**Worm gear reducer, size 050, for IEC 80 motors**

**Who needs it and why**
- Builders of conveyors, mixers and packaging machines need a compact right-angle drive that replaces other size 050 boxes without changes to the machine.

**Performance**
- Motor: 0.55 kW, 1,400 rpm, 10 kg, centre of mass 120 mm from its face.
- Output: 42 to 52 rpm, at least 75 N m, either direction.
- Radial load: 3,000 N at the end of the output bore.
- Bearing life: 5,000 hours at a mean 40 N m.
- Case at most 100 °C in a 40 °C room; dust and splashes; no regular oiling.
- Mass at most 5 kg without motor, for fitting by one person.
- Terminal box can be turned round the motor axis in steps of 45° or less.

**Must fit**
- Motor: IEC 80 B5, 200 mm flange, 130 mm spigot, four M10 on 165 mm at 45°; shaft 19 × 40 mm, 6 mm key.
- Motor axis 50 mm above the output axis; motor face 80 mm from it.
- Output: keyed hollow bore, 25 mm, 92 mm long, 8 mm key.
- Mounting faces: base 60 mm below the output axis, top 84 mm above, rear 60 mm behind. M8 bolts on 80 × 70 mm (base, top) and 104 × 70 mm (rear).
- Both sides: face 43.5 mm from the middle, 70 mm spigot, four M8 on 85 mm at 45°.

**Business**
- 30,000 a year; works cost aim €60.
- Our shop does milling, broaching, spur and helical hobbing, turning, cylindrical grinding, heat treatment, sheet work, welding and painting. Suppliers offer forgings, extrusions, pressings, plastics, sintered parts, all common castings and standard machine parts.

The designer's answer:

**What the gears and bearings must carry**

1. **Ratio 30:1.** 1,400 / 30 gives 47 rpm, near the middle of the range.

2. **Design torque 84 N m.** The motor gives 3.75 N m. At an efficiency of about 0.71 that becomes 3.75 × 30 × 0.71 = 80 N m, so sizing for only 75 N m would let the motor overload the box. I also take 3,380 N as the radial design load.

3. **Tooth forces.** On a 75.4 mm wheel pitch diameter:
   - worm thrust: 2 × 84,000 / 75.4 = 2,230 N
   - separating force: 2,230 × tan 25° = 1,040 N
   - side thrust on the wheel: about 320 N

**Fitting the gears into 50 mm between axes**

4. **One start and 30 teeth, module 2.5.** Two starts and 60 teeth give the same ratio and the same lead, so no gain in efficiency, but the teeth are half as thick. The worm's pitch diameter is 24.6 mm and its lead 7.9 mm. The lead angle is 5.8°; with a friction angle near 2.3° the efficiency is tan 5.8° / tan 8.1° = 0.71.

5. **Bronze against hard steel.** The flanks slide at π × 24.6 × 1,400 / 60,000 = 1.8 m/s. The rim is CuSn12, 18 mm wide, and the worm nitrided 31CrMoV9. Tooth backlash is 0.14 mm.

6. **Bronze only at the rim.** A one-piece bronze wheel needs about 0.85 kg more bronze, which the cost aim can't carry. The hub is ductile iron, and the rim is cast round eight lugs on it. At 84 N m each lug takes 84,000 / 27.5 / 8 = 380 N.

**Getting the motor shaft inside the worm**

7. **A keyed socket, no coupling.** The motor shaft ends 40 mm from the wheel's axis. Half the thread (16 mm), a 13 mm bearing and a 7 mm seal use 36 mm of that, which leaves 4 mm for a coupling stub. So the shaft slides into the worm, inside the bearing.

8. **The socket sets the bearing.** The keyway floor is 12.3 mm from the axis. Its corners lie 12.7 mm out, so they would cut through a 25 mm journal; 30 mm leaves 2.3 mm, and 1.6 mm under the circlip groove. That means a 6006. The output works the same way: its keyway floor is at 15.8 mm, so the hub runs in two 6008 bearings with 40 mm bores.

9. **One bearing takes thrust, the other floats.** Two taper roller bearings would carry more thrust. But over the 89 mm between the bearings, aluminium outgrows steel by about 0.07 mm for a 70 K rise, which would upset their setting. The 6006 is held both ways with 0.02 mm of shimmed play. The rear 6202 can float 0.5 mm.

**Openings that let a worm and a wheel pass each other**

10. **Two identical side covers.** With one cover, the housing would need the second machine face and a blind bearing seat. Two covers leave an 85 mm bore right through, which passes the 82.5 mm wheel, and one die makes 60,000 covers. Shims behind both output bearings centre the wheel under the worm.

11. **A separate motor flange.** It closes the hole through which the worm enters, and its spigot holds the 6006. Six screws and four motor bolts together give 30° steps for the terminal box; a flange cast on the case would give 90°. In some positions a motor bolt sits in front of the case, so the housing is relieved there for its nut and tip.

12. **The worm screws in past the wheel.** The nearest tooth tip is 9.8 mm from the worm's axis, so the collar behind the rear bearing is 19.2 mm in diameter and clears it by 0.2 mm.

**Heat and oil**

13. **Fins and a sealed sump.** At 84 N m about 170 W turns to heat. Fins at 9 mm pitch fill the channels between the mounting pads. The wheel dips into 0.15 litre of synthetic oil. Three lip seals, three O-rings, an end cap and a plug close the case.

**Making 30,000 a year**

- **Housing, covers, flange:** pressure die-cast A380, painted, with machined seats. Sand casting saves the dies but needs thicker walls and more milling on every piece. Die casting asks for draft, even walls and cored thick places.
- **Worm:** turned and threaded from bar, keyway slotted, nitrided, journals and socket ground, flanks polished. Carburising needs a quench and then thread grinding, and our grinders do cylinders. Nitriding has no quench, so the thread stays true.
- **Hub:** sand-cast solid with 2 mm stock, then turned, drilled, reamed, broached and ground after the rim is on.
- **Rim:** chill-cast round the raw hub in a sand mould, turned, then milled tooth by tooth with a disc cutter, because our hobbing covers spur and helical gears only.
- **Bought:** bearings, seals, end cap, O-rings, shims, circlips, M5 screws, oil plug and its ring.

**Order of assembly**

1. Fit the circlip in the housing's rear bore. Press both output bearings on the wheel.
2. Slide the wheel in from one side. Fit both covers with shims and O-rings, then their screws and seals.
3. Press the 6006 on the worm and fit its shim and circlip.
4. Screw the worm in from the motor side, through the wheel's throat.
5. Back up the socket end, press on the rear bearing and fit its circlip.
6. Choose the flange shim. Fit the flange with its O-ring and six screws, then the input seal and the end cap.
7. Test with air, fill with oil, fit the plug and run in.

**Check against the brief**

| Target | Verdict |
|---|---|
| 42 to 52 rpm | Met: 47 rpm |
| 75 N m, either way | Forces taken at 84 N m; strength and wear of the bronze teeth still to be worked out. The motor reaches 75 N m only if the efficiency is at least 0.67; to be tested |
| 3,000 N at the bore's end | At 3,380 N the nearer 6008 takes 3,380 × 74.5 / 57 = 4.4 kN, about 5.8 kN with tooth forces, against a static rating near 11.6 kN. Castings to be tested |
| 5,000 h at 40 N m | To be tested. Thrust of 1,060 N makes an equivalent load near 1.7 kN; (13.3 / 1.7)³ is 480 million turns, or 5,700 h |
| Case at most 100 °C | To be tested; estimate under 90 °C |
| Dust, splashes, no regular oiling | Closed sump, still without the breather it needs (below); sealing to be tested |
| 5 kg | Met: about 4.0 kg |
| 10 kg motor, centre of mass 120 mm out | 98 N × 140 mm = 13.7 N m at the housing joint puts about 140 N on the worst of six M5 screws, far below their preload. The flange's 4 mm dish is to be checked for vibration |
| Terminal box steps of 45° or less | Met: 30° |
| Motor, output and mounting interfaces | Met: drawn to the given sizes |
| 30,000 a year | To be tested: dies suit it, but wheel milling is the bottleneck (below) |
| €60 | Not costed yet: prices and machine times are needed before release. Served by the bronze rim, the shared cover and the unground thread |

**Weak spots and open points**

- The 6006 is the limit: at a steady 75 N m it lasts only about 1,400 hours, so long daily duty needs a service factor. A 62 mm bearing would push the flange screws out to about 36 mm radius, and their bosses would stand above the top face.
- Behind the upper cover screws the housing wall is 2.5 mm. Cored pockets in the covers leave about 1.5 mm beside the bearing seat, and 0.9 mm at its lead-in. If a seat gives way under load, the core pins must get thinner.
- Sealed air may reach an estimated 0.35 bar at 90 °C, which is the most the input seal should bear at 1,400 rpm. That leaves no margin, so a breather must replace the plug; it isn't in the model yet.
- The drive barely holds at rest; a hoist needs a brake.
- Tooth milling takes an estimated 13.5 minutes a wheel, or 6,750 machine hours a year. One machine on three shifts, five days a week, gives 6,240, so a second must be found. The flanks need running in.

design.py (build123d, millimetres) builds the pieces and their assembly, and ends with product, the parts list, where each made piece names the folder of its shop programs. Its other words: bodies: what moves as one, the first standing still; joins: how the copies of a body hold; joints: a tree, each at 0 in the pose drawn; couples: gears, screws, belts and cables; order: each copy with the way it comes from, and how far; show: about six seconds of the product at work; stands: false if it is held, hung or bolted down; mounted: what a wall, door or bench holds; in_place: wound, tied or threaded where it sits; yearly: how many are made in a year; spec: the ratings, loads, sizes and flows of such a product; lead: screwed in along its way; fills: oil, gas, sand, potting or vacuum in a vessel, not drawn; tolerances: datums, sizes and fits that matter, by piece. Part 1 of 2:

FILE: design.py
"""Worm gear reducer, frame 050, 30 : 1, with a hollow output and an IEC 80 B5 motor flange."""
import math

from build123d import *


# Layout. Sizes along either shaft count from the middle of the wheel.
CENTRES, AXIS_Z = 50, 60  # between the shafts; output axis over the base
HALF_L, HALF_W, TOP = 60, 42.5, 84  # the case, from the output axis
FLANGE_TURN, WORM_TURN, HUB_TURN = 60, -15, -45  # as fitted: the flange goes on in any of six positions
STOCK, DRAFT, BLEND = 0.5, 1.5, 0.8  # of the die castings; the roots of bosses and of the fins on sides and drum have no blend
SAND_STOCK = 2
PRESS, SLIP, END_PLAY = 0.01, 0.03, 0.02  # over size on journals, under size on spigots, beside a shimmed outer ring
EDGE, LEAD_IN, RING_LEAD_IN = 0.5, 1, 1.5  # chamfers at 45 degrees; lengths of the 30 degree lead-ins for lip seals and for O-rings
UNDERCUT, UNDERCUT_W = 0.25, 1.5  # the grinding wheel's run-out at a shoulder

# Gearing: one right-hand start
MODULE, TEETH, PRESSURE_ANGLE, HELIX, BACKLASH = 2.5, 30, 25, 5.83, 0.14
WHEEL_PITCH_D = MODULE * TEETH / math.cos(math.radians(HELIX))
WHEEL_D, WHEEL_W, WHEEL_EDGE, HOLLOW_R = 82.5, 18, 1, 13  # the teeth suit a slightly larger worm, which lets the oil in
THROAT_D, THROAT_R = WHEEL_PITCH_D + 2 * MODULE, HOLLOW_R - MODULE
WORM_PITCH_D = 2 * CENTRES - WHEEL_PITCH_D
WORM_D, WORM_ROOT_D = WORM_PITCH_D + 2 * MODULE, WORM_PITCH_D - 2.4 * MODULE
LEAD = math.pi * WHEEL_PITCH_D / TEETH

# Bought parts: bore, outside, width
OUTPUT_BEARING, INPUT_BEARING, REAR_BEARING = (40, 68, 15), (30, 55, 13), (15, 35, 11)  # ISO 15: 6008, 6006, 6202
OUTPUT_SEAL, INPUT_SEAL = (40, 62, 7), (30, 47, 7)  # DIN 3760 AS
COVER_SHIM, FLANGE_SHIM = (55, 68, 0.3), (45, 55, 0.3)  # DIN 988, behind the outer rings; picked to set the end play
WORM_SHIM = (30, 42, 1)  # DIN 988; picked to fill the room between inner ring and circlip
PLUG_RING = (10.2, 14, 1)  # DIN 7603
INPUT_CLIP, REAR_CLIP = (28.6, 1.5, 3.5, 5), (14.3, 1, 2.2, 3.6)  # DIN 471: groove, thickness, back, lug
BORE_CLIP = (37, 1.5, 3.4, 5.4)  # DIN 472; it holds the rear bearing back when the worm is pressed out
CLIP_PLAY, FLOAT = 0.1, 0.5  # of a circlip in its groove; of the rear bearing in its bore
CAP_D, CAP_W, SEAL_STOP = 47, 7, 1.5  # the end cap; height of the shoulder behind a lip seal
CORD, GLAND_W, GLAND_DEPTH = 2, 2.65, 1.5  # O-rings and their grooves
# Where they begin along their shafts; for lip seals the outer face, for O-ring grooves the middle
OUTPUT_BEARING_AT, INPUT_BEARING_AT, REAR_BEARING_AT = 21, 40, -48
OUTPUT_SEAL_AT, INPUT_SEAL_AT, CAP_AT = 45.5, 66, -57
COVER_GLAND_AT, FLANGE_GLAND_AT = 25, 56.5
INPUT_SHIM_AT, COVER_SHIM_AT = INPUT_BEARING_AT + INPUT_BEARING[2], OUTPUT_BEARING_AT + OUTPUT_BEARING[2]
REAR_SHOULDER, HUB_SHOULDER, CAP_FLOOR = REAR_BEARING_AT + REAR_BEARING[2], OUTPUT_BEARING_AT, CAP_AT + CAP_W
INPUT_CLIP_AT, REAR_CLIP_AT, BORE_CLIP_AT = INPUT_SHIM_AT + WORM_SHIM[2], REAR_BEARING_AT - REAR_CLIP[1], REAR_SHOULDER + FLOAT

# Screws, ISO 4762; tapped holes: thread, core drill, thread depth, drilled depth
SCREW_D, SCREW_HOLE, COVER_SCREW_L, FLANGE_SCREW_L = 5, 5.5, 12, 16
COVER_SCREWS, FLANGE_SCREWS = (47.5, 8, 22.5), (32.5, 6, 0)  # radius, count, first angle
COVER_TAP, FLANGE_TAP, SIDE_TAP = (5, 4.2, 8.7, 10), (5, 4.2, 11, 13), (8, 6.8, 12, 14)
PLUG_X, PLUG_SEAT, PLUG_TAP, PLUG_PITCH = 18.5, 77, (10, 9, 10, 12), 1  # DIN 908 M10 x 1
PLUG_BOSS_R, PLUG_ROOM_R, CORED_LEAD = 8.5, 13, (3.8, 9.5)

# Housing
FOOT, FOOT_HOLE, FOOT_U, FOOT_Y, REAR_HOLE_Z = 7.5, 9.4, 40, 35, 64  # worm box 050: 80 x 70; the holes narrow to 8.5
PAD_FROM, UPPER_PAD_FROM, PAD_POCKET = 30, 53, (47, 55.5, 29.5, 39.5, 4)
CHANNEL_Y, RAIL_Y, RAIL_DROP, LEDGE_DROP, SIDE_DROP = 25, 28, 1, 3, 0.7
FIN, FIN_PITCH, GUTTER_DROP, GROOVE_DROP, TOP_GROOVE_DROP = 2.4, 9, 7, 30, 20
TOP_FINS, TOP_BAY, END_FINS_TO, FRONT_FINS_TO, FIN_GAP, DRAIN = (-43.5, 40), (-54.5, -46), 28, 17.5, 11, 7
WEB_Y, SLOPE_Y, SLOPE = 20, 28, 40  # floor of a side pocket, and the slope round it
SIDE_FIN_Y, SIDE_FINS, LONG_FIN, STUB = 32, (50, 40, 30), (54, 60), (-48.5, 35)
SEAT_Y, WHEEL_BORE, DRUM_R, BOSS_R, COVER_ROOM_R = 31, 85, 46.5, 5, 54.5
BARREL_R, REAR_BARREL, FRONT_BARREL = 25, (27, -58, -31), (32, 35)  # radius, then places along the worm
FRONT_BOSS_R, FRONT_BOSS_ROOTS, SHOULDER_R = 5.6, 2 * (45, 38, 38), 24.5
ROOM_R, ROOM_FLAT, CORE_DRAFT = 20.5, 17.6, 1  # the flat sides of the worm's room leave 2.5 of wall behind the upper cover screws
REAR_POCKETS = (21.2, 2.8, 12)  # radius, width and depth of the cored pockets round the rear bearing
NUT_ROOM, BOLT_ROOM = (21, LEDGE_DROP), (12, 6)  # diameter and depth, behind the lowest motor bolt

# Side cover; worm box 050: face 43.5, spigot 70 h8, 4 x M8 on 85
COVER_R, PLATE_Y, SIDE_Y, SIDE_SPIGOT, SIDE_HOLES = 52.5, 35.5, 43.5, 70, (42.5, 4, 45)
STAR_R, SCALLOP_AT, SCALLOP_R, LOBE_WALL, LOBE_POCKET_W = 50, 56, 16, 2, 19

# Motor flange; IEC 80 B5: 200, recess 130, 4 x M10 on 165
MOTOR_X, FLANGE_R, RECESS_D, RECESS_DEPTH, MOTOR_HOLES, MOTOR_HOLE = 80, 100, 130, 5, (82.5, 4, 45), 11
RIM_X, NECK_R, DISH_X, DISH_FLAT_R, DISH_R, DISH_EDGE_X, DISH_WALL = 70.5, 37.5, 66.5, 39, 62.5, 72, 4
LATTICE_R, LATTICE_PITCH, LATTICE_FLOOR, RIB, RIB_BLEND = (69, 95), 32.5, 73, 2.5, 0.5
BOLT_BOSS_R, BOLT_WEB, NUT_SEAT_D, NOTCH_W, NOTCH_DEPTH = 12, 12, 26, 13, 4
DISH_RIB = [(28, DISH_X), (33, 70.5), (61, 71.5), (61, 69), (DISH_FLAT_R, 65), (28, 65)]

# Hub; worm box 050: keyed hub 25, 92 long
HUB_Y, HUB_BORE, HUB_KEY, HUB_SHOULDER_D = 46, 25, (8, 15.8), 47  # DIN 6885 keyway: width, floor from the axis
HUB_NOSE = 0.8  # lead-in for the seals; it ends at their dust lips
HUB_BOSS_R, LUG_R, LUG_W, LUG_L, LUGS = 26, 29, 8, 12, 8

# Worm shaft; IEC 80: keyed hub 19
WORM_END, WORM_TAIL, SOCKET_D, SOCKET_FLOOR, WORM_KEY = 73, -51.5, 19.04, 38, (6, 12.3)  # 19 E8: the motor's j6 shaft always slides in
WORM_NOSE = 1.3  # DIN 3760 lead-in for the seal
RELIEF_D, RELIEF_W = 25.5, 4  # chip room under the keyway
COLLAR_D, COLLAR_FROM, CONE_FROM, NECK_D, REAR_COLLAR_D = 36, 34, 27, 18.4, 19.2  # the rear collar passes the wheel's throat
THREAD_HALF, THREAD_RUN_OUT = 16, 20

CASE_FACES = {  # the four mounting faces as cast
    "top": Plane((0, 0, TOP + STOCK), (1, 0, 0), (0, 0, 1)),
    "base": Plane((0, 0, -AXIS_Z - STOCK), (1, 0, 0), (0, 0, -1)),
    "rear": Plane((-HALF_L - STOCK, 0, 0), (0, 0, 1), (-1, 0, 0)),
    "front": Plane((HALF_L + STOCK, 0, 0), (0, 0, 1), (1, 0, 0)),
}
CASE_SIDES = (Plane.XZ, Plane((0, 0, 0), (-1, 0, 0), (0, 1, 0)))
WORM_PLANE = Plane((0, 0, CENTRES), (0, 1, 0), (1, 0, 0))


def tan(degrees):
    return math.tan(math.radians(degrees))


def polar(radius, degrees):
    return radius * math.cos(math.radians(degrees)), radius * math.sin(math.radians(degrees))


def turned(points, mode=Mode.ADD, on=Plane.XY):
    """Revolves a closed (radius, height) outline about the normal of a plane."""
    with BuildSketch(Plane(on.origin, on.x_dir, -on.y_dir), mode=Mode.PRIVATE) as outline:
        Polygon(*points, align=None)
    return revolve(outline.sketch, Axis(on.origin, on.z_dir), mode=mode)


def solid(points):
    """Closes a (radius, height) contour along the axis."""
    return [(0, points[0][1]), *points, (0, points[-1][1])]


def boss(radius, tip, root):
    """The outline of a round boss that widens by the draft from its tip to its root."""
    return solid([(radius, tip), (radius + abs(root - tip) * tan(DRAFT), root)])


def mouth(radius, at, way=1, length=LEAD_IN):
    """The 30 degree lead-in of a bore that opens toward way."""
    return [(radius + length * tan(30), at), (radius, at - way * length)]


def groove(floor_d, start, width):
    r = floor_d / 2
    turned([(r, start), (r + 2, start), (r + 2, start + width), (r, start + width)], Mode.SUBTRACT)


def gland(spigot_d, at):
    groove(spigot_d - 2 * GLAND_DEPTH, at - GLAND_W / 2, GLAND_W)


def spigot(diameter, tip, root):
    """The contour of a spigot that slips into a bore, from its chamfered tip."""
    r, way = (diameter - SLIP) / 2, math.copysign(1, root - tip)
    return [(r - EDGE, tip), (r, tip + way * EDGE), (r, root)]


def seal_seat(seal, at, face):
    """The contour of a lip seal's bore, from its mouth in a face to the edge of the shoulder that the seal is pressed against."""
    r, floor = seal[1] / 2, at - seal[2]
    return [*mouth(r, face), (r, floor), (r - SEAL_STOP, floor)]


def seal_core(seal, at, back, face):
    """The same bore as cast, from the back of its shoulder to the face."""
    r, floor = seal[1] / 2, at - seal[2] + STOCK
    return [(r - SEAL_STOP - 0.7, back), (r - SEAL_STOP - 0.3, floor), (r - 0.7, floor), (r - 0.3, face)]


def tapped(thread, drill, thread_depth, depth):
    Hole(thread / 2, thread_depth)
    Hole(drill / 2, depth)


def sink(sketch, depth, draft=DRAFT, mode=Mode.SUBTRACT, blend=0, over=None):
    """A drafted pocket under a sketch. Its floor may be blended, and may follow a body that it lies over."""
    down = -Plane(sketch.faces()[0])
    pockets = extrude(sketch, -depth, mode=Mode.PRIVATE).solids()
    pockets = [pocket.draft(pocket.faces().filter_by(down, reverse=True), down, draft) for pocket in pockets]
    if over:
        pockets = [pocket.cut(over).solids().sort_by(SortBy.VOLUME)[-1] for pocket in pockets]
    if blend:
        pockets = [pocket.fillet(blend, pocket.edges().filter_by_position(Axis(down.location), 0.1, 2 * depth)) for pocket in pockets]
    add(pockets, mode=mode)


def pins(plane, places, diameter, depth, mode=Mode.ADD, draft=2 * DRAFT):
    """Tapered core pins of a die: they hollow a thick place, or give a drill its lead."""
    with BuildSketch(plane, mode=Mode.PRIVATE) as mouths:
        with Locations(*places.local_locations):
            Circle(diameter / 2)
    sink(mouths.sketch, depth, draft, mode)


def keyway(width, floor, start, end):
    with Locations((0, 0, start)):
        Box(floor, width, end - start, align=(Align.MIN, Align.CENTER, Align.MIN), mode=Mode.SUBTRACT)


def recess(face, u0, u1, y0, y1, drop, blend=BLEND, over=None):
    """Sinks a drafted recess and its mirror image into a mounting face, to drop under the finished pads."""
    with BuildSketch(CASE_FACES[face], mode=Mode.PRIVATE) as outline:
        with Locations(*[((u0 + u1) / 2, side * (y0 + y1) / 2) for side in (1, -1)]):
            Rectangle(abs(u1 - u0), y1 - y0)
    sink(outline.sketch, drop + STOCK, blend=blend, over=over)


def cut_both_sides(room):
    add([room, room.mirror(Plane.XZ)], mode=Mode.SUBTRACT)


def side_pocket():
    """The room inside the frame on the near side of the housing."""
    with BuildPart() as pocket:
        for mouth_y, draft, mode in ((HALF_W, DRAFT, Mode.ADD), (SLOPE_Y, SLOPE, Mode.INTERSECT)):
            wall = FOOT - (HALF_W - mouth_y) * tan(draft)
            with BuildSketch(Plane.XZ.offset(HALF_W), mode=Mode.PRIVATE) as outline:
                with Locations((0, (TOP - AXIS_Z) / 2)):
                    Rectangle(2 * (HALF_L - wall), TOP + AXIS_Z - 2 * wall)
                if mode == Mode.ADD:
                    fillet(outline.vertices(), 1.5)
            sink(outline.sketch, HALF_W - WEB_Y, draft, mode)
    return pocket.part


def side_relief(reach=2 * TOP):
    """Between the corner pads, the near edge of the frame stands back a little."""
    with BuildPart() as relief:
        with BuildSketch(Plane.XZ.offset(HALF_W), mode=Mode.PRIVATE) as cross:
            Rectangle(2 * PAD_FROM - 1, 2 * reach)
            with Locations((0, (UPPER_PAD_FROM - PAD_FROM) / 2)):
                Rectangle(2 * reach, UPPER_PAD_FROM + PAD_FROM - 1)
        sink(cross.sketch, SIDE_DROP, SLOPE, Mode.ADD)
    return relief.part


def cover_room():
    """The room for the near cover, which scallops the frame and cuts back the side fins."""
    with BuildPart() as room:
        turned(boss(COVER_ROOM_R, SEAT_Y - 1, HALF_W), on=Plane.XZ)
    return room.part


def wheel_core():
    """The cored room of the wheel, from the middle to the near side."""
    with BuildPart() as core:
        turned(solid([(WHEEL_BORE / 2 - 1, 0), (WHEEL_BORE / 2 - 0.3, SEAT_Y + STOCK), (COVER_R, SEAT_Y + STOCK), (COVER_R, HALF_W)]), on=Plane.XZ)
        pins(Plane.XZ.offset(SEAT_Y + STOCK), PolarLocations(*COVER_SCREWS), *CORED_LEAD)
    return core.part


def worm_cores():
    """The cored room of the worm: a core from each end. They meet beside the rear bearing."""
    front, rear, (_, rear_end, meet) = INPUT_BEARING[1] / 2, REAR_BEARING[1] / 2, REAR_BARREL
    seat, step, cap, floor = INPUT_BEARING_AT + STOCK, INPUT_BEARING_AT - 1.5, CAP_D / 2, CAP_FLOOR - STOCK
    with BuildPart() as long:
        with BuildSketch(WORM_PLANE.offset(meet)):
            Rectangle(2 * ROOM_FLAT, 2 * BARREL_R)
        extrude(amount=step - meet, taper=-CORE_DRAFT)
        turned(solid([(ROOM_R, meet), (ROOM_R + (step - meet) * tan(CORE_DRAFT), step)]), Mode.INTERSECT, WORM_PLANE)
        turned(solid([(front - 0.3, HALF_L + STOCK), (front - 0.9, seat), (SHOULDER_R, seat), (SHOULDER_R - 1, step)]), on=WORM_PLANE)
        for place, root in zip(PolarLocations(*FLANGE_SCREWS), FRONT_BOSS_ROOTS):
            pins(WORM_PLANE.offset(HALF_L + STOCK), Locations(place), CORED_LEAD[0], HALF_L - root - 6.5, draft=DRAFT)
        pins(WORM_PLANE.offset(HALF_L + STOCK), Locations((23.5, 23), (-23.5, 23)), 4, 7)
    with BuildPart() as short:
        turned(solid([(rear - 0.8, meet), (rear - 0.3, floor), (cap - 0.7, floor), (cap - 0.3, rear_end)]), on=WORM_PLANE)
        radius, width, depth = REAR_POCKETS
        with BuildSketch(WORM_PLANE.offset(floor)):
            with PolarLocations(0, 6):
                SlotArc(Edge.make_circle(radius, start_angle=-22, end_angle=22), width)
        extrude(amount=depth, taper=DRAFT)
    return long.part, short.part


def housing_casting():
    past = TOP + 10  # a cut that runs out of the case
    with BuildPart() as barrel:
        turned(solid([(BARREL_R, TOP_BAY[1]), (BARREL_R, HALF_L)]), on=WORM_PLANE)
    with BuildPart() as case:
        with BuildSketch(Plane.XZ):
            with Locations((0, (TOP - AXIS_Z) / 2)):
                RectangleRounded(2 * (HALF_L + STOCK), TOP + AXIS_Z + 2 * STOCK, 2.5)
        extrude(amount=HALF_W, both=True)
        cut_both_sides(side_pocket())
        cut_both_sides(side_relief())

        # Each mounting face: corner pads, two rails, and cooling fins in the channel between them
        for face, pad, channel, fins, drop in (("top", PAD_FROM, past, TOP_FINS, TOP_GROOVE_DROP),
                                               ("base", PAD_FROM, past, (-past, past), GROOVE_DROP),
                                               ("rear", UPPER_PAD_FROM, past, (-past, END_FINS_TO), GROOVE_DROP),
                                               ("front", UPPER_PAD_FROM, UPPER_PAD_FROM, (-past, END_FINS_TO), GROOVE_DROP)):
            recess(face, -PAD_FROM, pad, 0, past, RAIL_DROP)
            recess(face, -PAD_FROM, pad, RAIL_Y, past, LEDGE_DROP)
            recess(face, -past, channel, 0, CHANNEL_Y, LEDGE_DROP)
            roots = {"over": barrel.part} if face == "top" else {"blend": 0}
            for y in (0, FIN_PITCH):
                recess(face, fins[0], FRONT_FINS_TO if face == "front" and y else fins[1], y + FIN / 2, y + FIN_PITCH - FIN / 2, drop, **roots)
            recess(face, *fins, 2 * FIN_PITCH + FIN / 2, CHANNEL_Y, GUTTER_DROP)
        recess("top", *TOP_BAY, 0, 2 * FIN_PITCH - FIN / 2, 2 * GUTTER_DROP)
        recess("top", *TOP_BAY, 0, CHANNEL_Y, GUTTER_DROP)
        recess("top", -FIN_GAP, FIN_GAP, 1.5 * FIN_PITCH, CHANNEL_Y, GUTTER_DROP)
        recess("top", -DRAIN, DRAIN, 1.5 * FIN_PITCH, CHANNEL_Y, TOP_GROOVE_DROP)  # drains the top to both sides
        u0, u1, *rest = PAD_POCKET
        for face, way in (("top", 1), ("top", -1), ("front", -1), ("rear", -1)):
            recess(face, way * u0, way * u1, *rest)
        for way in (1, -1):
            recess("base", way * u0, way * (HALF_L - FOOT), *rest)

        # Room for the nut and tip of the lowest motor bolt, whichever way the flange is turned
        y, z = polar(MOTOR_HOLES[0], MOTOR_HOLES[2] + FLANGE_TURN)
        for diameter, depth in (NUT_ROOM, BOLT_ROOM):
            pins(CASE_FACES["front"], Locations((CENTRES - z, y), (CENTRES - z, -y)), diameter, depth + STOCK, Mode.SUBTRACT)

        # Cored bolt holes and open slots
        for face, holes, slots in (("top", (-FOOT_U, FOOT_U), ()), ("base", (), (-FOOT_U, FOOT_U)),
                                   ("rear", (REAR_HOLE_Z,), (-FOOT_U,)), ("front", (-FOOT_U,), ())):
            with BuildSketch(CASE_FACES[face], mode=Mode.PRIVATE) as bolts:
                for side in (1, -1):
                    for u in holes:
                        with Locations((u, side * FOOT_Y)):
                            Circle(FOOT_HOLE / 2)
                    for u in slots:
                        with Locations((u, side * HALF_W)):
                            SlotCenterToCenter(2 * (HALF_W - FOOT_Y), FOOT_HOLE, rotation=90)
            sink(bolts.sketch, FOOT + 2, 2 * DRAFT)

        # The worm's barrel, with bosses for the flange screws
        turned(solid([(BARREL_R, TOP_BAY[1]), (BARREL_R, FRONT_BARREL[1])]), on=WORM_PLANE)
        bulge = turned(boss(*REAR_BARREL), Mode.PRIVATE, WORM_PLANE).solid()
        add(bulge.fillet(2 * BLEND, bulge.edges().group_by(Axis.X)[-1]))
        turned(boss(FRONT_BARREL[0], HALF_L + STOCK, FRONT_BARREL[1]), on=WORM_PLANE)
        add([turned(boss(FRONT_BOSS_R, HALF_L + STOCK, root), Mode.PRIVATE, Plane(WORM_PLANE.location * place))
             for place, root in zip(PolarLocations(FRONT_BARREL[0] - 0.5, *FLANGE_SCREWS[1:]), FRONT_BOSS_ROOTS)])

        # Side fins
        with BuildSketch(Plane.XZ.offset(WEB_Y), mode=Mode.PRIVATE) as fins:
            with Locations((0, LONG_FIN[1])):
                SlotOverall(LONG_FIN[0], FIN)
            with Locations(*[(way * (HALF_L - 18), z) for way in (1, -1) for z in SIDE_FINS]):
                SlotOverall(25, FIN)
            with Locations(STUB):
                Circle(1.8)
        near = [fin.fillet(0.6, fin.edges().group_by(Axis.Y)[0])
                for fin in extrude(fins.sketch, SIDE_FIN_Y - WEB_Y, taper=DRAFT, mode=Mode.PRIVATE).solids()]
        add([*near, *[fin.mirror(Plane.XZ) for fin in near]])

        # The wheel's drum, with bosses for the cover screws
        cut_both_sides(cover_room())
        for side in CASE_SIDES:
            turned(boss(DRUM_R, SEAT_Y + STOCK, 0), on=side)
            with BuildSketch(side.offset(WEB_Y)):
                with PolarLocations(*COVER_SCREWS):
                    Circle(BOSS_R)
            extrude(amount=SEAT_Y + STOCK - WEB_Y, taper=DRAFT)

        # The oil plug's boss, in a clearing among the fins
        port = Plane((PLUG_X, 0, 0))
        turned(boss(PLUG_ROOM_R, PLUG_SEAT - 1, TOP), Mode.SUBTRACT, port)
        turned(boss(PLUG_BOSS_R, PLUG_SEAT + STOCK, CENTRES), on=port)

        cut_both_sides(wheel_core())
        add(worm_cores(), mode=Mode.SUBTRACT)
    return case.part


def make_housing():
    with BuildPart() as housing:
        add(housing_casting())
        with Locations((0, 0, (TOP - AXIS_Z) / 2)):  # the pads are milled
            Box(2 * HALF_L, 2 * HUB_Y, TOP + AXIS_Z, mode=Mode.INTERSECT)
        for side in CASE_SIDES:
            seat = [(COVER_R + 1, HALF_W), (COVER_R + 1, SEAT_Y), *mouth(WHEEL_BORE / 2, SEAT_Y, length=RING_LEAD_IN), (WHEEL_BORE / 2, 0)]
            turned(solid(seat), Mode.SUBTRACT, side)
            with Locations(side.offset(SEAT_Y)), PolarLocations(*COVER_SCREWS):
                tapped(*COVER_TAP)
        front, rear = INPUT_BEARING[1] / 2, REAR_BEARING[1] / 2  # housing seats 6006 and 6202, H7, bored in line
        turned(solid([*mouth(CAP_D / 2, REAR_BARREL[1], -1), (CAP_D / 2, CAP_FLOOR), *mouth(rear, CAP_FLOOR, -1), (rear, INPUT_BEARING_AT),
                      (front, INPUT_BEARING_AT), *mouth(front, HALF_L, length=RING_LEAD_IN)[::-1]]), Mode.SUBTRACT, WORM_PLANE)
        with BuildSketch(WORM_PLANE.offset(BORE_CLIP_AT - CLIP_PLAY)):
            Circle(BORE_CLIP[0] / 2)
        extrude(amount=BORE_CLIP[1] + CLIP_PLAY, mode=Mode.SUBTRACT)
        with Locations(WORM_PLANE.offset(HALF_L)), PolarLocations(*FLANGE_SCREWS):
            tapped(*FLANGE_TAP)
        with Locations((PLUG_X, 0, PLUG_SEAT)):
            Cylinder(PLUG_BOSS_R + 1, 1, align=(Align.CENTER, Align.CENTER, Align.MIN), mode=Mode.SUBTRACT)
            tapped(*PLUG_TAP)
    return housing.part


def cover_cores():
    """Blades that hollow the cover round its bearing, shorter under the threads, and a pin on either side of each thread."""
    tip, radius = Plane.XY.offset(OUTPUT_BEARING_AT - STOCK), OUTPUT_BEARING[1] / 2 + 3.5
    with BuildPart() as cores:
        for start, depth in ((0, 9), (SIDE_HOLES[2], 6)):
            with BuildSketch(tip):
                with PolarLocations(0, SIDE_HOLES[1], start):
                    SlotArc(Edge.make_circle(radius, start_angle=-16, end_angle=16), 3)
            extrude(amount=depth, taper=2 * DRAFT)
        for beside in (-12, 12):
            pins(-tip, PolarLocations(radius, SIDE_HOLES[1], SIDE_HOLES[2] + beside), 4, 15, draft=DRAFT)
    return cores.part


def cover_casting():
    tip, seat, face, end = OUTPUT_BEARING_AT - STOCK, SEAT_Y - STOCK, SIDE_Y + STOCK, HUB_Y + STOCK
    bearing, shoulder = OUTPUT_BEARING[1] / 2, COVER_SHOULDER - STOCK
    with BuildPart() as cover:
        turned(solid([(COVER_R, seat), (COVER_R - 0.2, PLATE_Y - EDGE), (COVER_R - 0.2 - EDGE, PLATE_Y)]))
        turned(boss(WHEEL_BORE / 2 + STOCK, tip, seat))
        turned(boss(SIDE_SPIGOT / 2 + STOCK, end, face))
        with BuildSketch(Plane.XY.offset(PLATE_Y).rotated((0, 0, COVER_SCREWS[2]))) as star:  # eight lobes between the screws
            Circle(STAR_R)
            with PolarLocations(SCALLOP_AT, COVER_SCREWS[1]):
                Circle(SCALLOP_R, mode=Mode.SUBTRACT)
            fillet(star.vertices(), 1.5)
        extrude(amount=face - PLATE_Y, taper=DRAFT)
        fillet(cover.faces().filter_by(Axis.Z).filter_by_position(Axis.Z, PLATE_Y - 0.1, PLATE_Y + 0.1)[0].inner_wires().edges(), BLEND)
        with BuildSketch(Plane.XY.offset(face), mode=Mode.PRIVATE) as pockets:  # the four without a thread are hollow
            Rectangle(2 * STAR_R, LOBE_POCKET_W)
            Rectangle(LOBE_POCKET_W, 2 * STAR_R)
            with Locations(Rot(Z=45)):
                Circle(STAR_R - LOBE_WALL, mode=Mode.INTERSECT)
                Circle(SIDE_SPIGOT / 2 + LOBE_WALL, mode=Mode.SUBTRACT)
            with PolarLocations(SCALLOP_AT, *COVER_SCREWS[1:]):
                Circle(SCALLOP_R + LOBE_WALL, mode=Mode.SUBTRACT)
        sink(pockets.sketch, face - PLATE_Y, 2 * DRAFT, blend=BLEND)
        add(cover_cores(), mode=Mode.SUBTRACT)
        pins(Plane.XY.offset(face), PolarLocations(*SIDE_HOLES), SIDE_TAP[1] - 0.6, SIDE_TAP[2], Mode.SUBTRACT)
        turned(solid([(bearing - 0.3, tip), (bearing - 0.9, shoulder), *seal_core(OUTPUT_SEAL, OUTPUT_SEAL_AT, shoulder, end)]), Mode.SUBTRACT)
    return cover.part


# The cover's turned contours; housing seat 6008 and DIN 3760 seat 62 H8
COVER_SHOULDER = COVER_SHIM_AT + COVER_SHIM[2] + END_PLAY
COVER_INNER = [*spigot(WHEEL_BORE, OUTPUT_BEARING_AT, SEAT_Y), (COVER_R + 2, SEAT_Y)]
COVER_OUTER = [*spigot(SIDE_SPIGOT, HUB_Y, SIDE_Y), (COVER_R, SIDE_Y)]
COVER_BORE = [*mouth(OUTPUT_BEARING[1] / 2, OUTPUT_BEARING_AT, -1), (OUTPUT_BEARING[1] / 2, COVER_SHOULDER),
              (OUTPUT_SEAL[1] / 2 - SEAL_STOP, COVER_SHOULDER)]
COVER_SEAL_SEAT = seal_seat(OUTPUT_SEAL, OUTPUT_SEAL_AT, HUB_Y)


def make_side_cover():
    with BuildPart() as cover:
        add(cover_casting())
        turned([*COVER_INNER, *COVER_OUTER[::-1], *COVER_SEAL_SEAT, *COVER_BORE[::-1]], Mode.INTERSECT)
        gland(WHEEL_BORE, COVER_GLAND_AT)
        with Locations((0, 0, PLATE_Y)), PolarLocations(*COVER_SCREWS):
            Hole(SCREW_HOLE / 2, PLATE_Y - SEAT_Y)
        with Locations((0, 0, SIDE_Y)), PolarLocations(*SIDE_HOLES):
            tapped(*SIDE_TAP)
    return cover.part


def boss_cores():
    """Pins that hollow each bolt boss of the flange from behind, where it meets ring and rim."""
    radius, *spacing = MOTOR_HOLES
    with BuildPart() as cores:
        with BuildSketch(Plane.XY.offset(DISH_EDGE_X - DISH_WALL)):
            for way in (1, -1):
                with PolarLocations(radius + way * (BOLT_BOSS_R - 1), *spacing):
                    SlotOverall(8, 6, rotation=90)
        extrude(amount=MOTOR_X - RIM_X, taper=2 * DRAFT)
    return cores.part


def flange_casting():
    tip, seat, face = FLANGE_TIP - STOCK, HALF_L - STOCK, MOTOR_X + STOCK
    ledge, back = face - RECESS_DEPTH, DISH_EDGE_X - DISH_WALL + STOCK
    with BuildPart() as ribs:
        with BuildSketch(Plane.XY.offset(DISH_X - 1)):
            with PolarLocations(DISH_FLAT_R, FLANGE_SCREWS[1], 30):
                Rectangle(DISH_R, 1.6 * RIB)
        extrude(amount=7, taper=6)
        turned(DISH_RIB, Mode.INTERSECT)
    with BuildPart() as flange:
        turned(solid([(NECK_R, seat), (DISH_FLAT_R, DISH_X - DISH_WALL), (RECESS_D / 2, back), (FLANGE_R, RIM_X), (FLANGE_R - 0.3, face),
                      (RECESS_D / 2 - 0.4, face), (RECESS_D / 2 - 0.7, ledge), (DISH_R + 0.3, ledge), (DISH_R, DISH_EDGE_X),
                      (DISH_FLAT_R, DISH_X)]))
        fillet(flange.edges().filter_by(GeomType.CIRCLE).filter_by(lambda edge: math.isclose(edge.radius, DISH_R)), 2 * BLEND)
        turned(boss(INPUT_BEARING[1] / 2 + STOCK, tip, seat))
        turned(solid(seal_core(INPUT_SEAL, INPUT_SEAL_AT, tip, DISH_X)), Mode.SUBTRACT)
        add(ribs.part)
        add(boss_cores(), mode=Mode.SUBTRACT)
        # Sunk seats leave room for an M10 nut between flange and housing
        pins(-Plane.XY.offset(back), PolarLocations(*MOTOR_HOLES), NUT_SEAT_D, RIM_X - back, Mode.SUBTRACT, draft=SLOPE)
        with BuildSketch(Plane.XY.offset(face), mode=Mode.PRIVATE) as lattice:  # pockets between a square grid of ribs
            with Locations(Rot(Z=45)):
                Circle(LATTICE_R[1])
                Circle(LATTICE_R[0], mode=Mode.SUBTRACT)
            with Locations(Rot(Z=45), Rot(Z=-45)), GridLocations(LATTICE_PITCH, 0, 6, 1):
                Rectangle(RIB, 2 * FLANGE_R, mode=Mode.SUBTRACT)
            with PolarLocations(*MOTOR_HOLES):
                Circle(BOLT_BOSS_R, mode=Mode.SUBTRACT)
                Rectangle(LATTICE_PITCH, BOLT_WEB, mode=Mode.SUBTRACT)
        sink(lattice.sketch, face - LATTICE_FLOOR, 2 * DRAFT, blend=RIB_BLEND)
        with BuildSketch(Plane.XY.offset(face), mode=Mode.PRIVATE) as notches:  # notches to lever the motor off
            with PolarLocations(FLANGE_R, 2):
                Rectangle(NOTCH_W, NOTCH_W)
        sink(notches.sketch, NOTCH_DEPTH + STOCK, 2 * DRAFT, blend=BLEND)
        pins(Plane.XY.offset(face), PolarLocations(*MOTOR_HOLES), MOTOR_HOLE - 0.6, face - RIM_X, Mode.SUBTRACT)
    return flange.part


# The flange's turned contours; its spigot keeps the input bearing in; DIN 3760 seat 47 H8
FLANGE_TIP = INPUT_SHIM_AT + FLANGE_SHIM[2] + END_PLAY
FLANGE_NECK = [*spigot(INPUT_BEARING[1], FLANGE_TIP, HALF_L), (DISH_FLAT_R + 1, HALF_L)]
FLANGE_RECESS = [(RECESS_D / 2 + EDGE, MOTOR_X), (RECESS_D / 2, MOTOR_X - EDGE), (RECESS_D / 2, MOTOR_X - RECESS_DEPTH),
                 (DISH_R - 1, MOTOR_X - RECESS_DEPTH)]
FLANGE_BORE = [*seal_seat(INPUT_SEAL, INPUT_SEAL_AT, DISH_X), (INPUT_SEAL[1] / 2 - SEAL_STOP, FLANGE_TIP)]
FLANGE_EDGE = [(FLANGE_R - 1, MOTOR_X), (FLANGE_R + 1, MOTOR_X - 2)]


def make_motor_flange():
    with BuildPart() as flange:
        add(flange_casting())
        turned([*FLANGE_NECK, (FLANGE_R + 1, HALF_L), *FLANGE_EDGE[::-1], *FLANGE_RECESS, (FLANGE_BORE[0][0], MOTOR_X), *FLANGE_BORE],
               Mode.INTERSECT)
        gland(INPUT_BEARING[1], FLANGE_GLAND_AT)
        with Locations((0, 0, DISH_X)), PolarLocations(*FLANGE_SCREWS):
            Hole(SCREW_HOLE / 2)
        with Locations((0, 0, MOTOR_X)), PolarLocations(*MOTOR_HOLES):
            Hole(MOTOR_HOLE / 2)
    return flange.part


def worm_contour(stock=0):
    """The worm shaft from its tail to its socket, with grinding stock on the journals (shaft seats 6202 and 6006, k6)."""
    rear, front = (REAR_BEARING[0] + PRESS) / 2 + stock, (INPUT_BEARING[0] + PRESS) / 2 + stock
    shoulder, neck, lead = REAR_SHOULDER, NECK_D / 2, WORM_NOSE + stock
    return [(rear - EDGE - stock, WORM_TAIL), (rear, WORM_TAIL + EDGE + stock), (rear, shoulder),
            (REAR_COLLAR_D / 2, shoulder), (REAR_COLLAR_D / 2, shoulder + 3), (neck, -CONE_FROM),
            (neck, -THREAD_RUN_OUT), (WORM_D / 2, -THREAD_HALF), (WORM_D / 2, THREAD_HALF), (neck, THREAD_RUN_OUT + 2),
            (neck, CONE_FROM), (COLLAR_D / 2, COLLAR_FROM), (COLLAR_D / 2, INPUT_BEARING_AT),
            (front, INPUT_BEARING_AT), (front, WORM_END - lead / tan(25)), (front - lead, WORM_END)]


def groove_width(diameter):
    """The width of the worm's groove at a diameter."""
    return LEAD / 2 + (diameter - WORM_PITCH_D) * tan(PRESSURE_ANGLE)


def make_worm_shaft():
    with BuildPart() as one_turn:
        with BuildLine() as path:
            Helix(LEAD, LEAD, WORM_PITCH_D / 2)
        with BuildSketch(Plane.XZ):
            Polygon(*[(d / 2, side * groove_width(d) / 2)
                      for d, side in ((WORM_ROOT_D, -1), (WORM_D + 1, -1), (WORM_D + 1, 1), (WORM_ROOT_D, 1))], align=None)
        sweep(path=path.line, is_frenet=True)
    with BuildPart() as worm:
        turned(solid(worm_contour()))
        for turn in range(-3, 3):
            with Locations(Pos(Z=turn * LEAD) * Rot(Z=-90 - WORM_TURN)):  # a groove faces the wheel's top tooth
                add(one_turn.part, mode=Mode.SUBTRACT)
        r, relief = SOCKET_D / 2, SOCKET_FLOOR + RELIEF_W
        turned(solid([(r + EDGE, WORM_END), (r, WORM_END - EDGE), (r, relief), (RELIEF_D / 2, relief), (RELIEF_D / 2, SOCKET_FLOOR)]),
               Mode.SUBTRACT)
        keyway(*WORM_KEY, relief, WORM_END)
        for (d, t, *_), at in ((INPUT_CLIP, INPUT_CLIP_AT), (REAR_CLIP, REAR_CLIP_AT)):
            groove(d, at - CLIP_PLAY, t + CLIP_PLAY)
        groove(INPUT_BEARING[0] - 2 * UNDERCUT, INPUT_BEARING_AT, UNDERCUT_W)
        groove(REAR_BEARING[0] - 2 * UNDERCUT, REAR_SHOULDER, -UNDERCUT_W)
    return worm.part


def hub_casting():
    """The hub as cast. The lugs lock the rim that is poured round them."""
    shoulder = HUB_SHOULDER + SAND_STOCK
    with BuildPart() as hub:
        with BuildSketch():
            Circle(HUB_BOSS_R)
        extrude(amount=shoulder, taper=DRAFT)
        turned(boss(OUTPUT_BEARING[0] / 2 + SAND_STOCK, HUB_Y + SAND_STOCK, shoulder))
        with BuildSketch():
            with PolarLocations(LUG_R - LUG_W / 2, LUGS):
                Circle(LUG_W / 2)
        extrude(amount=LUG_L / 2, taper=2 * DRAFT)
        mirror(about=Plane.XY)
    return hub.part


def hub_contour(stock=0):
    """One end of the hub, inward, with grinding stock on the journal (shaft seat 6008, k6)."""
    r, shoulder, lead = (OUTPUT_BEARING[0] + PRESS) / 2 + stock, HUB_SHOULDER, HUB_NOSE + stock
    return [(r - lead, HUB_Y), (r, HUB_Y - lead / tan(30)), (r, shoulder), (HUB_SHOULDER_D / 2, shoulder),
            (HUB_SHOULDER_D / 2, WHEEL_W / 2), (HUB_BOSS_R + 1, WHEEL_W / 2)]


def make_wheel_hub():
    with BuildPart() as hub:
        add(hub_casting())
        end = [(HUB_BORE / 2, HUB_Y - EDGE), (HUB_BORE / 2 + EDGE, HUB_Y), *hub_contour(), (WHEEL_D / 2, WHEEL_W / 2)]
        turned([*end, *[(r, -z) for r, z in end[::-1]]], Mode.INTERSECT)
        for way in (1, -1):
            groove(OUTPUT_BEARING[0] - 2 * UNDERCUT, way * HUB_SHOULDER, way * UNDERCUT_W)
        keyway(*HUB_KEY, -HUB_Y, HUB_Y)
    return hub.part


def flank_point(z, depth, side):
    """Where the worm's thread touches the wheel, at z from the middle and at a depth under the pitch line."""
    pitch, height, helix = WHEEL_PITCH_D / 2, HOLLOW_R + depth, HOLLOW_R * tan(HELIX)
    r = math.hypot(z, height)
    along = side * ((LEAD / 2 + BACKLASH) / 2 - (r - HOLLOW_R) * tan(PRESSURE_ANGLE)) + helix * math.atan2(z, height)
    contact = depth / (side * tan(PRESSURE_ANGLE) * height / r + helix * z / r ** 2)  # the normal passes through the pitch point
    return polar(math.hypot(contact, pitch - depth), math.degrees(math.atan2(contact, pitch - depth) - (contact - along) / pitch))


def tooth_gap(z):
    """The section of one gap at z from the wheel's middle."""
    tip, floor = (math.sqrt((HOLLOW_R + k * MODULE) ** 2 - z ** 2) - HOLLOW_R for k in (1, 1.2))
    flanks = [[flank_point(z, tip - (tip + 1.25 * MODULE) * k / 4, side) for k in range(5)] for side in (1, -1)]
    root = (WHEEL_PITCH_D / 2 - floor, (flanks[0][0][1] + flanks[1][0][1]) / 2)
    with BuildSketch(Plane.XY.offset(z)) as gap:
        with BuildLine():
            ThreePointArc(flanks[0][0], root, flanks[1][0])
            for flank in flanks:
                Spline(*flank)
            Line(flanks[0][-1], flanks[1][-1])
        make_face()
    return gap.sketch


def make_wheel_rim():
    """The throat and the teeth are hollowed to wrap the worm."""
    tip, half = WHEEL_D / 2, WHEEL_W / 2
    gap = loft([tooth_gap((half + 0.2) * k / 2) for k in range(-2, 3)])
    with BuildPart() as rim:
        turned(solid([(tip - WHEEL_EDGE, -half), (tip, WHEEL_EDGE - half), (tip, half - WHEEL_EDGE), (tip - WHEEL_EDGE, half)]))
        Torus(THROAT_D / 2 + THROAT_R, THROAT_R, mode=Mode.SUBTRACT)
        add(hub_casting(), mode=Mode.SUBTRACT)
        with PolarLocations(0, TEETH, 180 / TEETH):
            add(gap, mode=Mode.SUBTRACT)
    return rim.part


def make_ring(bore, outside, width):
    with BuildPart() as ring:
        with BuildSketch():
            Circle(outside / 2)
            Circle(bore / 2, mode=Mode.SUBTRACT)
        extrude(amount=width)
    return ring.part


def make_inner_ring(bore, outside, width):
    section = outside - bore
    with BuildPart() as ring:
        add(make_ring(bore, bore + 0.32 * section, width))
        with Locations((0, 0, width / 2)):  # the raceway
            Torus((bore + outside) / 4, 0.14 * section + 0.02, mode=Mode.SUBTRACT)
    return ring.part


def make_outer_ring(bore, outside, width):
    section = outside - bore
    with BuildPart() as ring:
        add(make_ring(outside - 0.25 * section, outside, width))
        chamfer(ring.edges().filter_by(GeomType.CIRCLE).group_by(SortBy.RADIUS)[-1], 0.3)
        with Locations((0, 0, width / 2)):  # the row of balls as one ring
            Torus((bore + outside) / 4, 0.14 * section)
    return ring.part


def make_lip_seal(bore, outside, width):
    """The air side lies on z = 0. Drawn as fitted, without the oversize of case and lips or the garter spring."""
    r, case = bore / 2, outside / 2
    with BuildPart() as seal:
        turned([(case - 0.5, 0), (case, 0.5), (case, width - 0.7), (case - 0.7, width), (case - 2.5, width), (case - 2.5, 2),
                (r + 2.2, 2), (r + 2.6, width - 0.5), (r + 1.5, width - 0.5), (r, width - 1.8), (r, width - 2.2), (r + 1.3, 2),
                (r, 1.4), (r, 0.9), (r + 1.8, 0.9), (r + 2.2, 0)])
        with PolarLocations((r + case) / 2 + 1, 10):  # moulding marks
            Box(2.5, 0.8, 0.8, mode=Mode.SUBTRACT)
    return seal.part


def make_end_cap():  # drawn as fitted in its bore
    r = CAP_D / 2
    with BuildPart() as cap:
        turned(solid([(r - 0.5, 0), (r, 0.5), (r, CAP_W - 0.7), (r - 0.7, CAP_W), (r - 2, CAP_W), (r - 2, 2)]))
    return cap.part


def make_o_ring(spigot_d):  # drawn stretched onto the floor of its groove
    with BuildPart() as ring:
        Torus(spigot_d / 2 - GLAND_DEPTH + CORD / 2, CORD / 2)
    return ring.part


def make_circlip(groove, thickness, back, lug):
    r = groove / 2
    with BuildPart() as clip:
        with BuildSketch():
            with Locations((0, 0.2 * back)):
                Circle(r + 0.8 * back)
            with Locations((0, -r)):
                RectangleRounded(2.5 * lug, 1.6 * lug, 0.4 * lug)
                Rectangle(0.85 * lug, 2 * lug, mode=Mode.SUBTRACT)
                with Locations((-0.82 * lug, -0.35 * lug), (0.82 * lug, -0.35 * lug)):
                    Circle(0.2 * lug, mode=Mode.SUBTRACT)
            Circle(r, mode=Mode.SUBTRACT)
        extrude(amount=thickness)
    return clip.part


def make_bore_circlip(groove, thickness, back, lug):
    r = groove / 2
    with BuildPart() as clip:
        with BuildSketch():
            Circle(r)
            with Locations((0, -0.2 * back)):
                Circle(r - 0.8 * back, mode=Mode.SUBTRACT)
            with Locations((0, -r)):
                RectangleRounded(2.6 * lug, 2 * lug, 0.3 * lug)
                Rectangle(lug, 3 * lug, mode=Mode.SUBTRACT)
                with Locations((-0.9 * lug, 0.6 * lug), (0.9 * lug, 0.6 * lug)):
                    Circle(0.2 * lug, mode=Mode.SUBTRACT)
            Circle(r, mode=Mode.INTERSECT)
        extrude(amount=thickness)
    return clip.part


def make_screw(length, d=SCREW_D, head=8.5, height=5, key=4, socket=2.75):
    with BuildPart() as screw:
        turned(solid([(d / 2 - 0.6, -length), (d / 2, 0.6 - length), (d / 2, 0), (head / 2, 0), (head / 2, height - 0.5),
                      (head / 2 - 0.4, height)]))
        with BuildSketch(Plane.XY.offset(height)):
            RegularPolygon(key / 2, 6, major_radius=False)
        extrude(amount=-socket, mode=Mode.SUBTRACT)
    return screw.part


def make_oil_plug():
    return make_screw(8, d=PLUG_TAP[0], head=14, height=3, key=5, socket=5)

if __name__ == "__main__":
    case = Pos(Z=AXIS_Z)
    sides = [case * side.location for side in CASE_SIDES]
    worm_line = case * WORM_PLANE.location
    port = case * Pos(PLUG_X, 0, PLUG_SEAT)
    flip = Rot(X=180)
    cover, cover_screw, flange_screw = make_side_cover(), make_screw(COVER_SCREW_L), make_screw(FLANGE_SCREW_L)
    assembly = Compound(children=[
        case * make_housing(),  # Housing-1
        *[side * cover for side in sides],  # Side cover
        worm_line * Rot(Z=FLANGE_TURN) * make_motor_flange(),  # Motor flange-1
        worm_line * Rot(Z=WORM_TURN) * make_worm_shaft(),  # Worm shaft-1
        sides[0] * Rot(Z=HUB_TURN) * make_wheel_hub(),  # Wheel hub-1
        sides[0] * Rot(Z=90) * make_wheel_rim(),  # Wheel rim-1
        *[side * Pos(Z=COVER_SHIM_AT) * make_ring(*COVER_SHIM) for side in sides],  # Cover shim
        *[side * Pos(Z=OUTPUT_BEARING_AT) * make_inner_ring(*OUTPUT_BEARING) for side in sides],  # Output bearing inner
        *[side * Pos(Z=OUTPUT_BEARING_AT) * make_outer_ring(*OUTPUT_BEARING) for side in sides],  # Output bearing outer
        worm_line * Pos(Z=INPUT_BEARING_AT) * make_inner_ring(*INPUT_BEARING),  # Input bearing inner-1
        worm_line * Pos(Z=INPUT_BEARING_AT) * make_outer_ring(*INPUT_BEARING),  # Input bearing outer-1
        worm_line * Pos(Z=REAR_BEARING_AT) * make_inner_ring(*REAR_BEARING),  # Rear bearing inner-1
        worm_line * Pos(Z=REAR_BEARING_AT) * make_outer_ring(*REAR_BEARING),  # Rear bearing outer-1
        worm_line * Pos(Z=INPUT_SHIM_AT) * make_ring(*WORM_SHIM),  # Worm shim-1
        worm_line * Pos(Z=INPUT_SHIM_AT) * make_ring(*FLANGE_SHIM),  # Flange shim-1
        worm_line * Pos(Z=INPUT_CLIP_AT) * make_circlip(*INPUT_CLIP),  # Input circlip-1
        worm_line * Pos(Z=REAR_CLIP_AT) * make_circlip(*REAR_CLIP),  # Rear circlip-1
        worm_line * Pos(Z=BORE_CLIP_AT) * make_bore_circlip(*BORE_CLIP),  # Bore circlip-1
        *[side * Pos(Z=OUTPUT_SEAL_AT) * flip * make_lip_seal(*OUTPUT_SEAL) for side in sides],  # Output seal
        worm_line * Pos(Z=INPUT_SEAL_AT) * flip * make_lip_seal(*INPUT_SEAL),  # Input seal-1
        worm_line * Pos(Z=CAP_AT) * make_end_cap(),  # End cap-1
        *[side * Pos(Z=COVER_GLAND_AT) * make_o_ring(WHEEL_BORE) for side in sides],  # Cover O-ring
        worm_line * Pos(Z=FLANGE_GLAND_AT) * make_o_ring(INPUT_BEARING[1]),  # Flange O-ring-1
        *[side * Pos(Z=PLATE_Y) * at * cover_screw for side in sides for at in PolarLocations(*COVER_SCREWS)],  # Cover screw, thread lock
        *[worm_line * Pos(Z=DISH_X) * at * flange_screw for at in PolarLocations(*FLANGE_SCREWS)],  # Flange screw, thread lock
        port * make_ring(*PLUG_RING),  # Plug ring-1
        port * Pos(Z=PLUG_RING[2]) * make_oil_plug(),  # Oil plug-1
    ])

RUBBER = {"material": "rubber NBR", "finish": "black rubber"}
CLIP = {"material": "spring steel", "finish": "blackened steel", "flexible": True}
SHIM = {"material": "steel strip, cold rolled", "finish": "steel"}
FRONT, REAR, NEAR, FAR, ABOVE = [1, 0, 0], [-1, 0, 0], [0, -1, 0], [0, 1, 0], [0, 0, 1]


def put(copies, way, travel):
    return {"put": copies, "from": way, "travel": travel}


def fit(at, d, size, ra=0.8, **more):
    return {"at": at, "d": d, "size": size, "ra": ra, **more}


product = {
    "name": "Aluminium worm gear reducer 050, 30:1, IEC 80 B5 input",
    "yearly": 30000,
    "pieces": {  # the machined faces of the three painted castings stay bright
        "Housing": {"folder": "housing", "material": "aluminium A380", "finish": "#1556a0 paint"},
        "Side cover": {"folder": "side_cover", "material": "aluminium A380", "finish": "#1556a0 paint"},
        "Motor flange": {"folder": "motor_flange", "material": "aluminium A380", "finish": "#1556a0 paint"},
        "Worm shaft": {"folder": "worm_shaft", "material": "nitriding steel 31CrMoV9", "finish": "blackened steel"},
        "Wheel hub": {"folder": "wheel_hub", "material": "ductile iron", "finish": "cast iron"},
        "Wheel rim": {"folder": "wheel_rim", "material": "bronze CuSn12", "finish": "bronze"},
        "Cover shim": {"bought": "shim ring 55 x 68 x 0.3, steel, DIN 988", **SHIM, "grams": 3},
        "Worm shim": {"bought": "shim ring 30 x 42 x 1, steel, DIN 988", **SHIM, "grams": 5.3},
        "Flange shim": {"bought": "shim ring 45 x 55 x 0.3, steel, DIN 988", **SHIM, "grams": 1.8},
        "Output bearing inner": {"bought": "BEARING 6008"},
        "Output bearing outer": {"bought": "BEARING 6008"},
        "Input bearing inner": {"bought": "BEARING 6006"},
        "Input bearing outer": {"bought": "BEARING 6006"},
        "Rear bearing inner": {"bought": "BEARING 6202"},
        "Rear bearing outer": {"bought": "BEARING 6202"},
        "Input circlip": {"bought": "shaft circlip DIN 471 30 x 1.5, groove 28.6 x 1.6", **CLIP, "grams": 3.2},
        "Rear circlip": {"bought": "shaft circlip DIN 471 15 x 1, groove 14.3 x 1.1", **CLIP, "grams": 0.7},
        "Bore circlip": {"bought": "bore circlip DIN 472 35 x 1.5, groove 37 x 1.6", **CLIP, "grams": 3.4},
        "Output seal": {"bought": "rotary shaft seal 40 x 62 x 7, type AS, nbr", **RUBBER, "grams": 27},
        "Input seal": {"bought": "rotary shaft seal 30 x 47 x 7, type AS, nbr", **RUBBER, "grams": 16},
        "End cap": {"bought": "bore sealing cap 47 x 7, nbr on steel", **RUBBER, "grams": 18},
        "Cover O-ring": {"bought": "ORING 80x2", **RUBBER},
        "Flange O-ring": {"bought": "ORING 50x2", **RUBBER},
        "Cover screw, thread lock": {"bought": f"ISO4762 M{SCREW_D}x{COVER_SCREW_L}", "finish": "zinc steel"},
        "Flange screw, thread lock": {"bought": f"ISO4762 M{SCREW_D}x{FLANGE_SCREW_L}", "finish": "zinc steel"},
        "Plug ring": {"bought": "flat sealing ring DIN 7603 10 x 14 x 1, aluminium, for M10", "material": "aluminium",
                      "finish": "aluminium", "grams": 0.2},
        "Oil plug": {"bought": "screw plug DIN908 M10x1, steel, hexagon socket 5", "material": "mild steel S235", "finish": "zinc steel",
                     "grams": 7.3, "threads": [{"male": True, "d": PLUG_TAP[0], "pitch": PLUG_PITCH, "from": [0, 0, 0], "to": [0, 0, -8]}]},
    },
    "bodies": {
        "case": ["Housing-1"],
        "worm": ["Worm shaft-1", "Input bearing inner-1", "Rear bearing inner-1", "Worm shim-1", "Input circlip-1", "Rear circlip-1"],
        "wheel": ["Wheel hub-1", "Wheel rim-1", "Output bearing inner-1", "Output bearing inner-2"],
    },
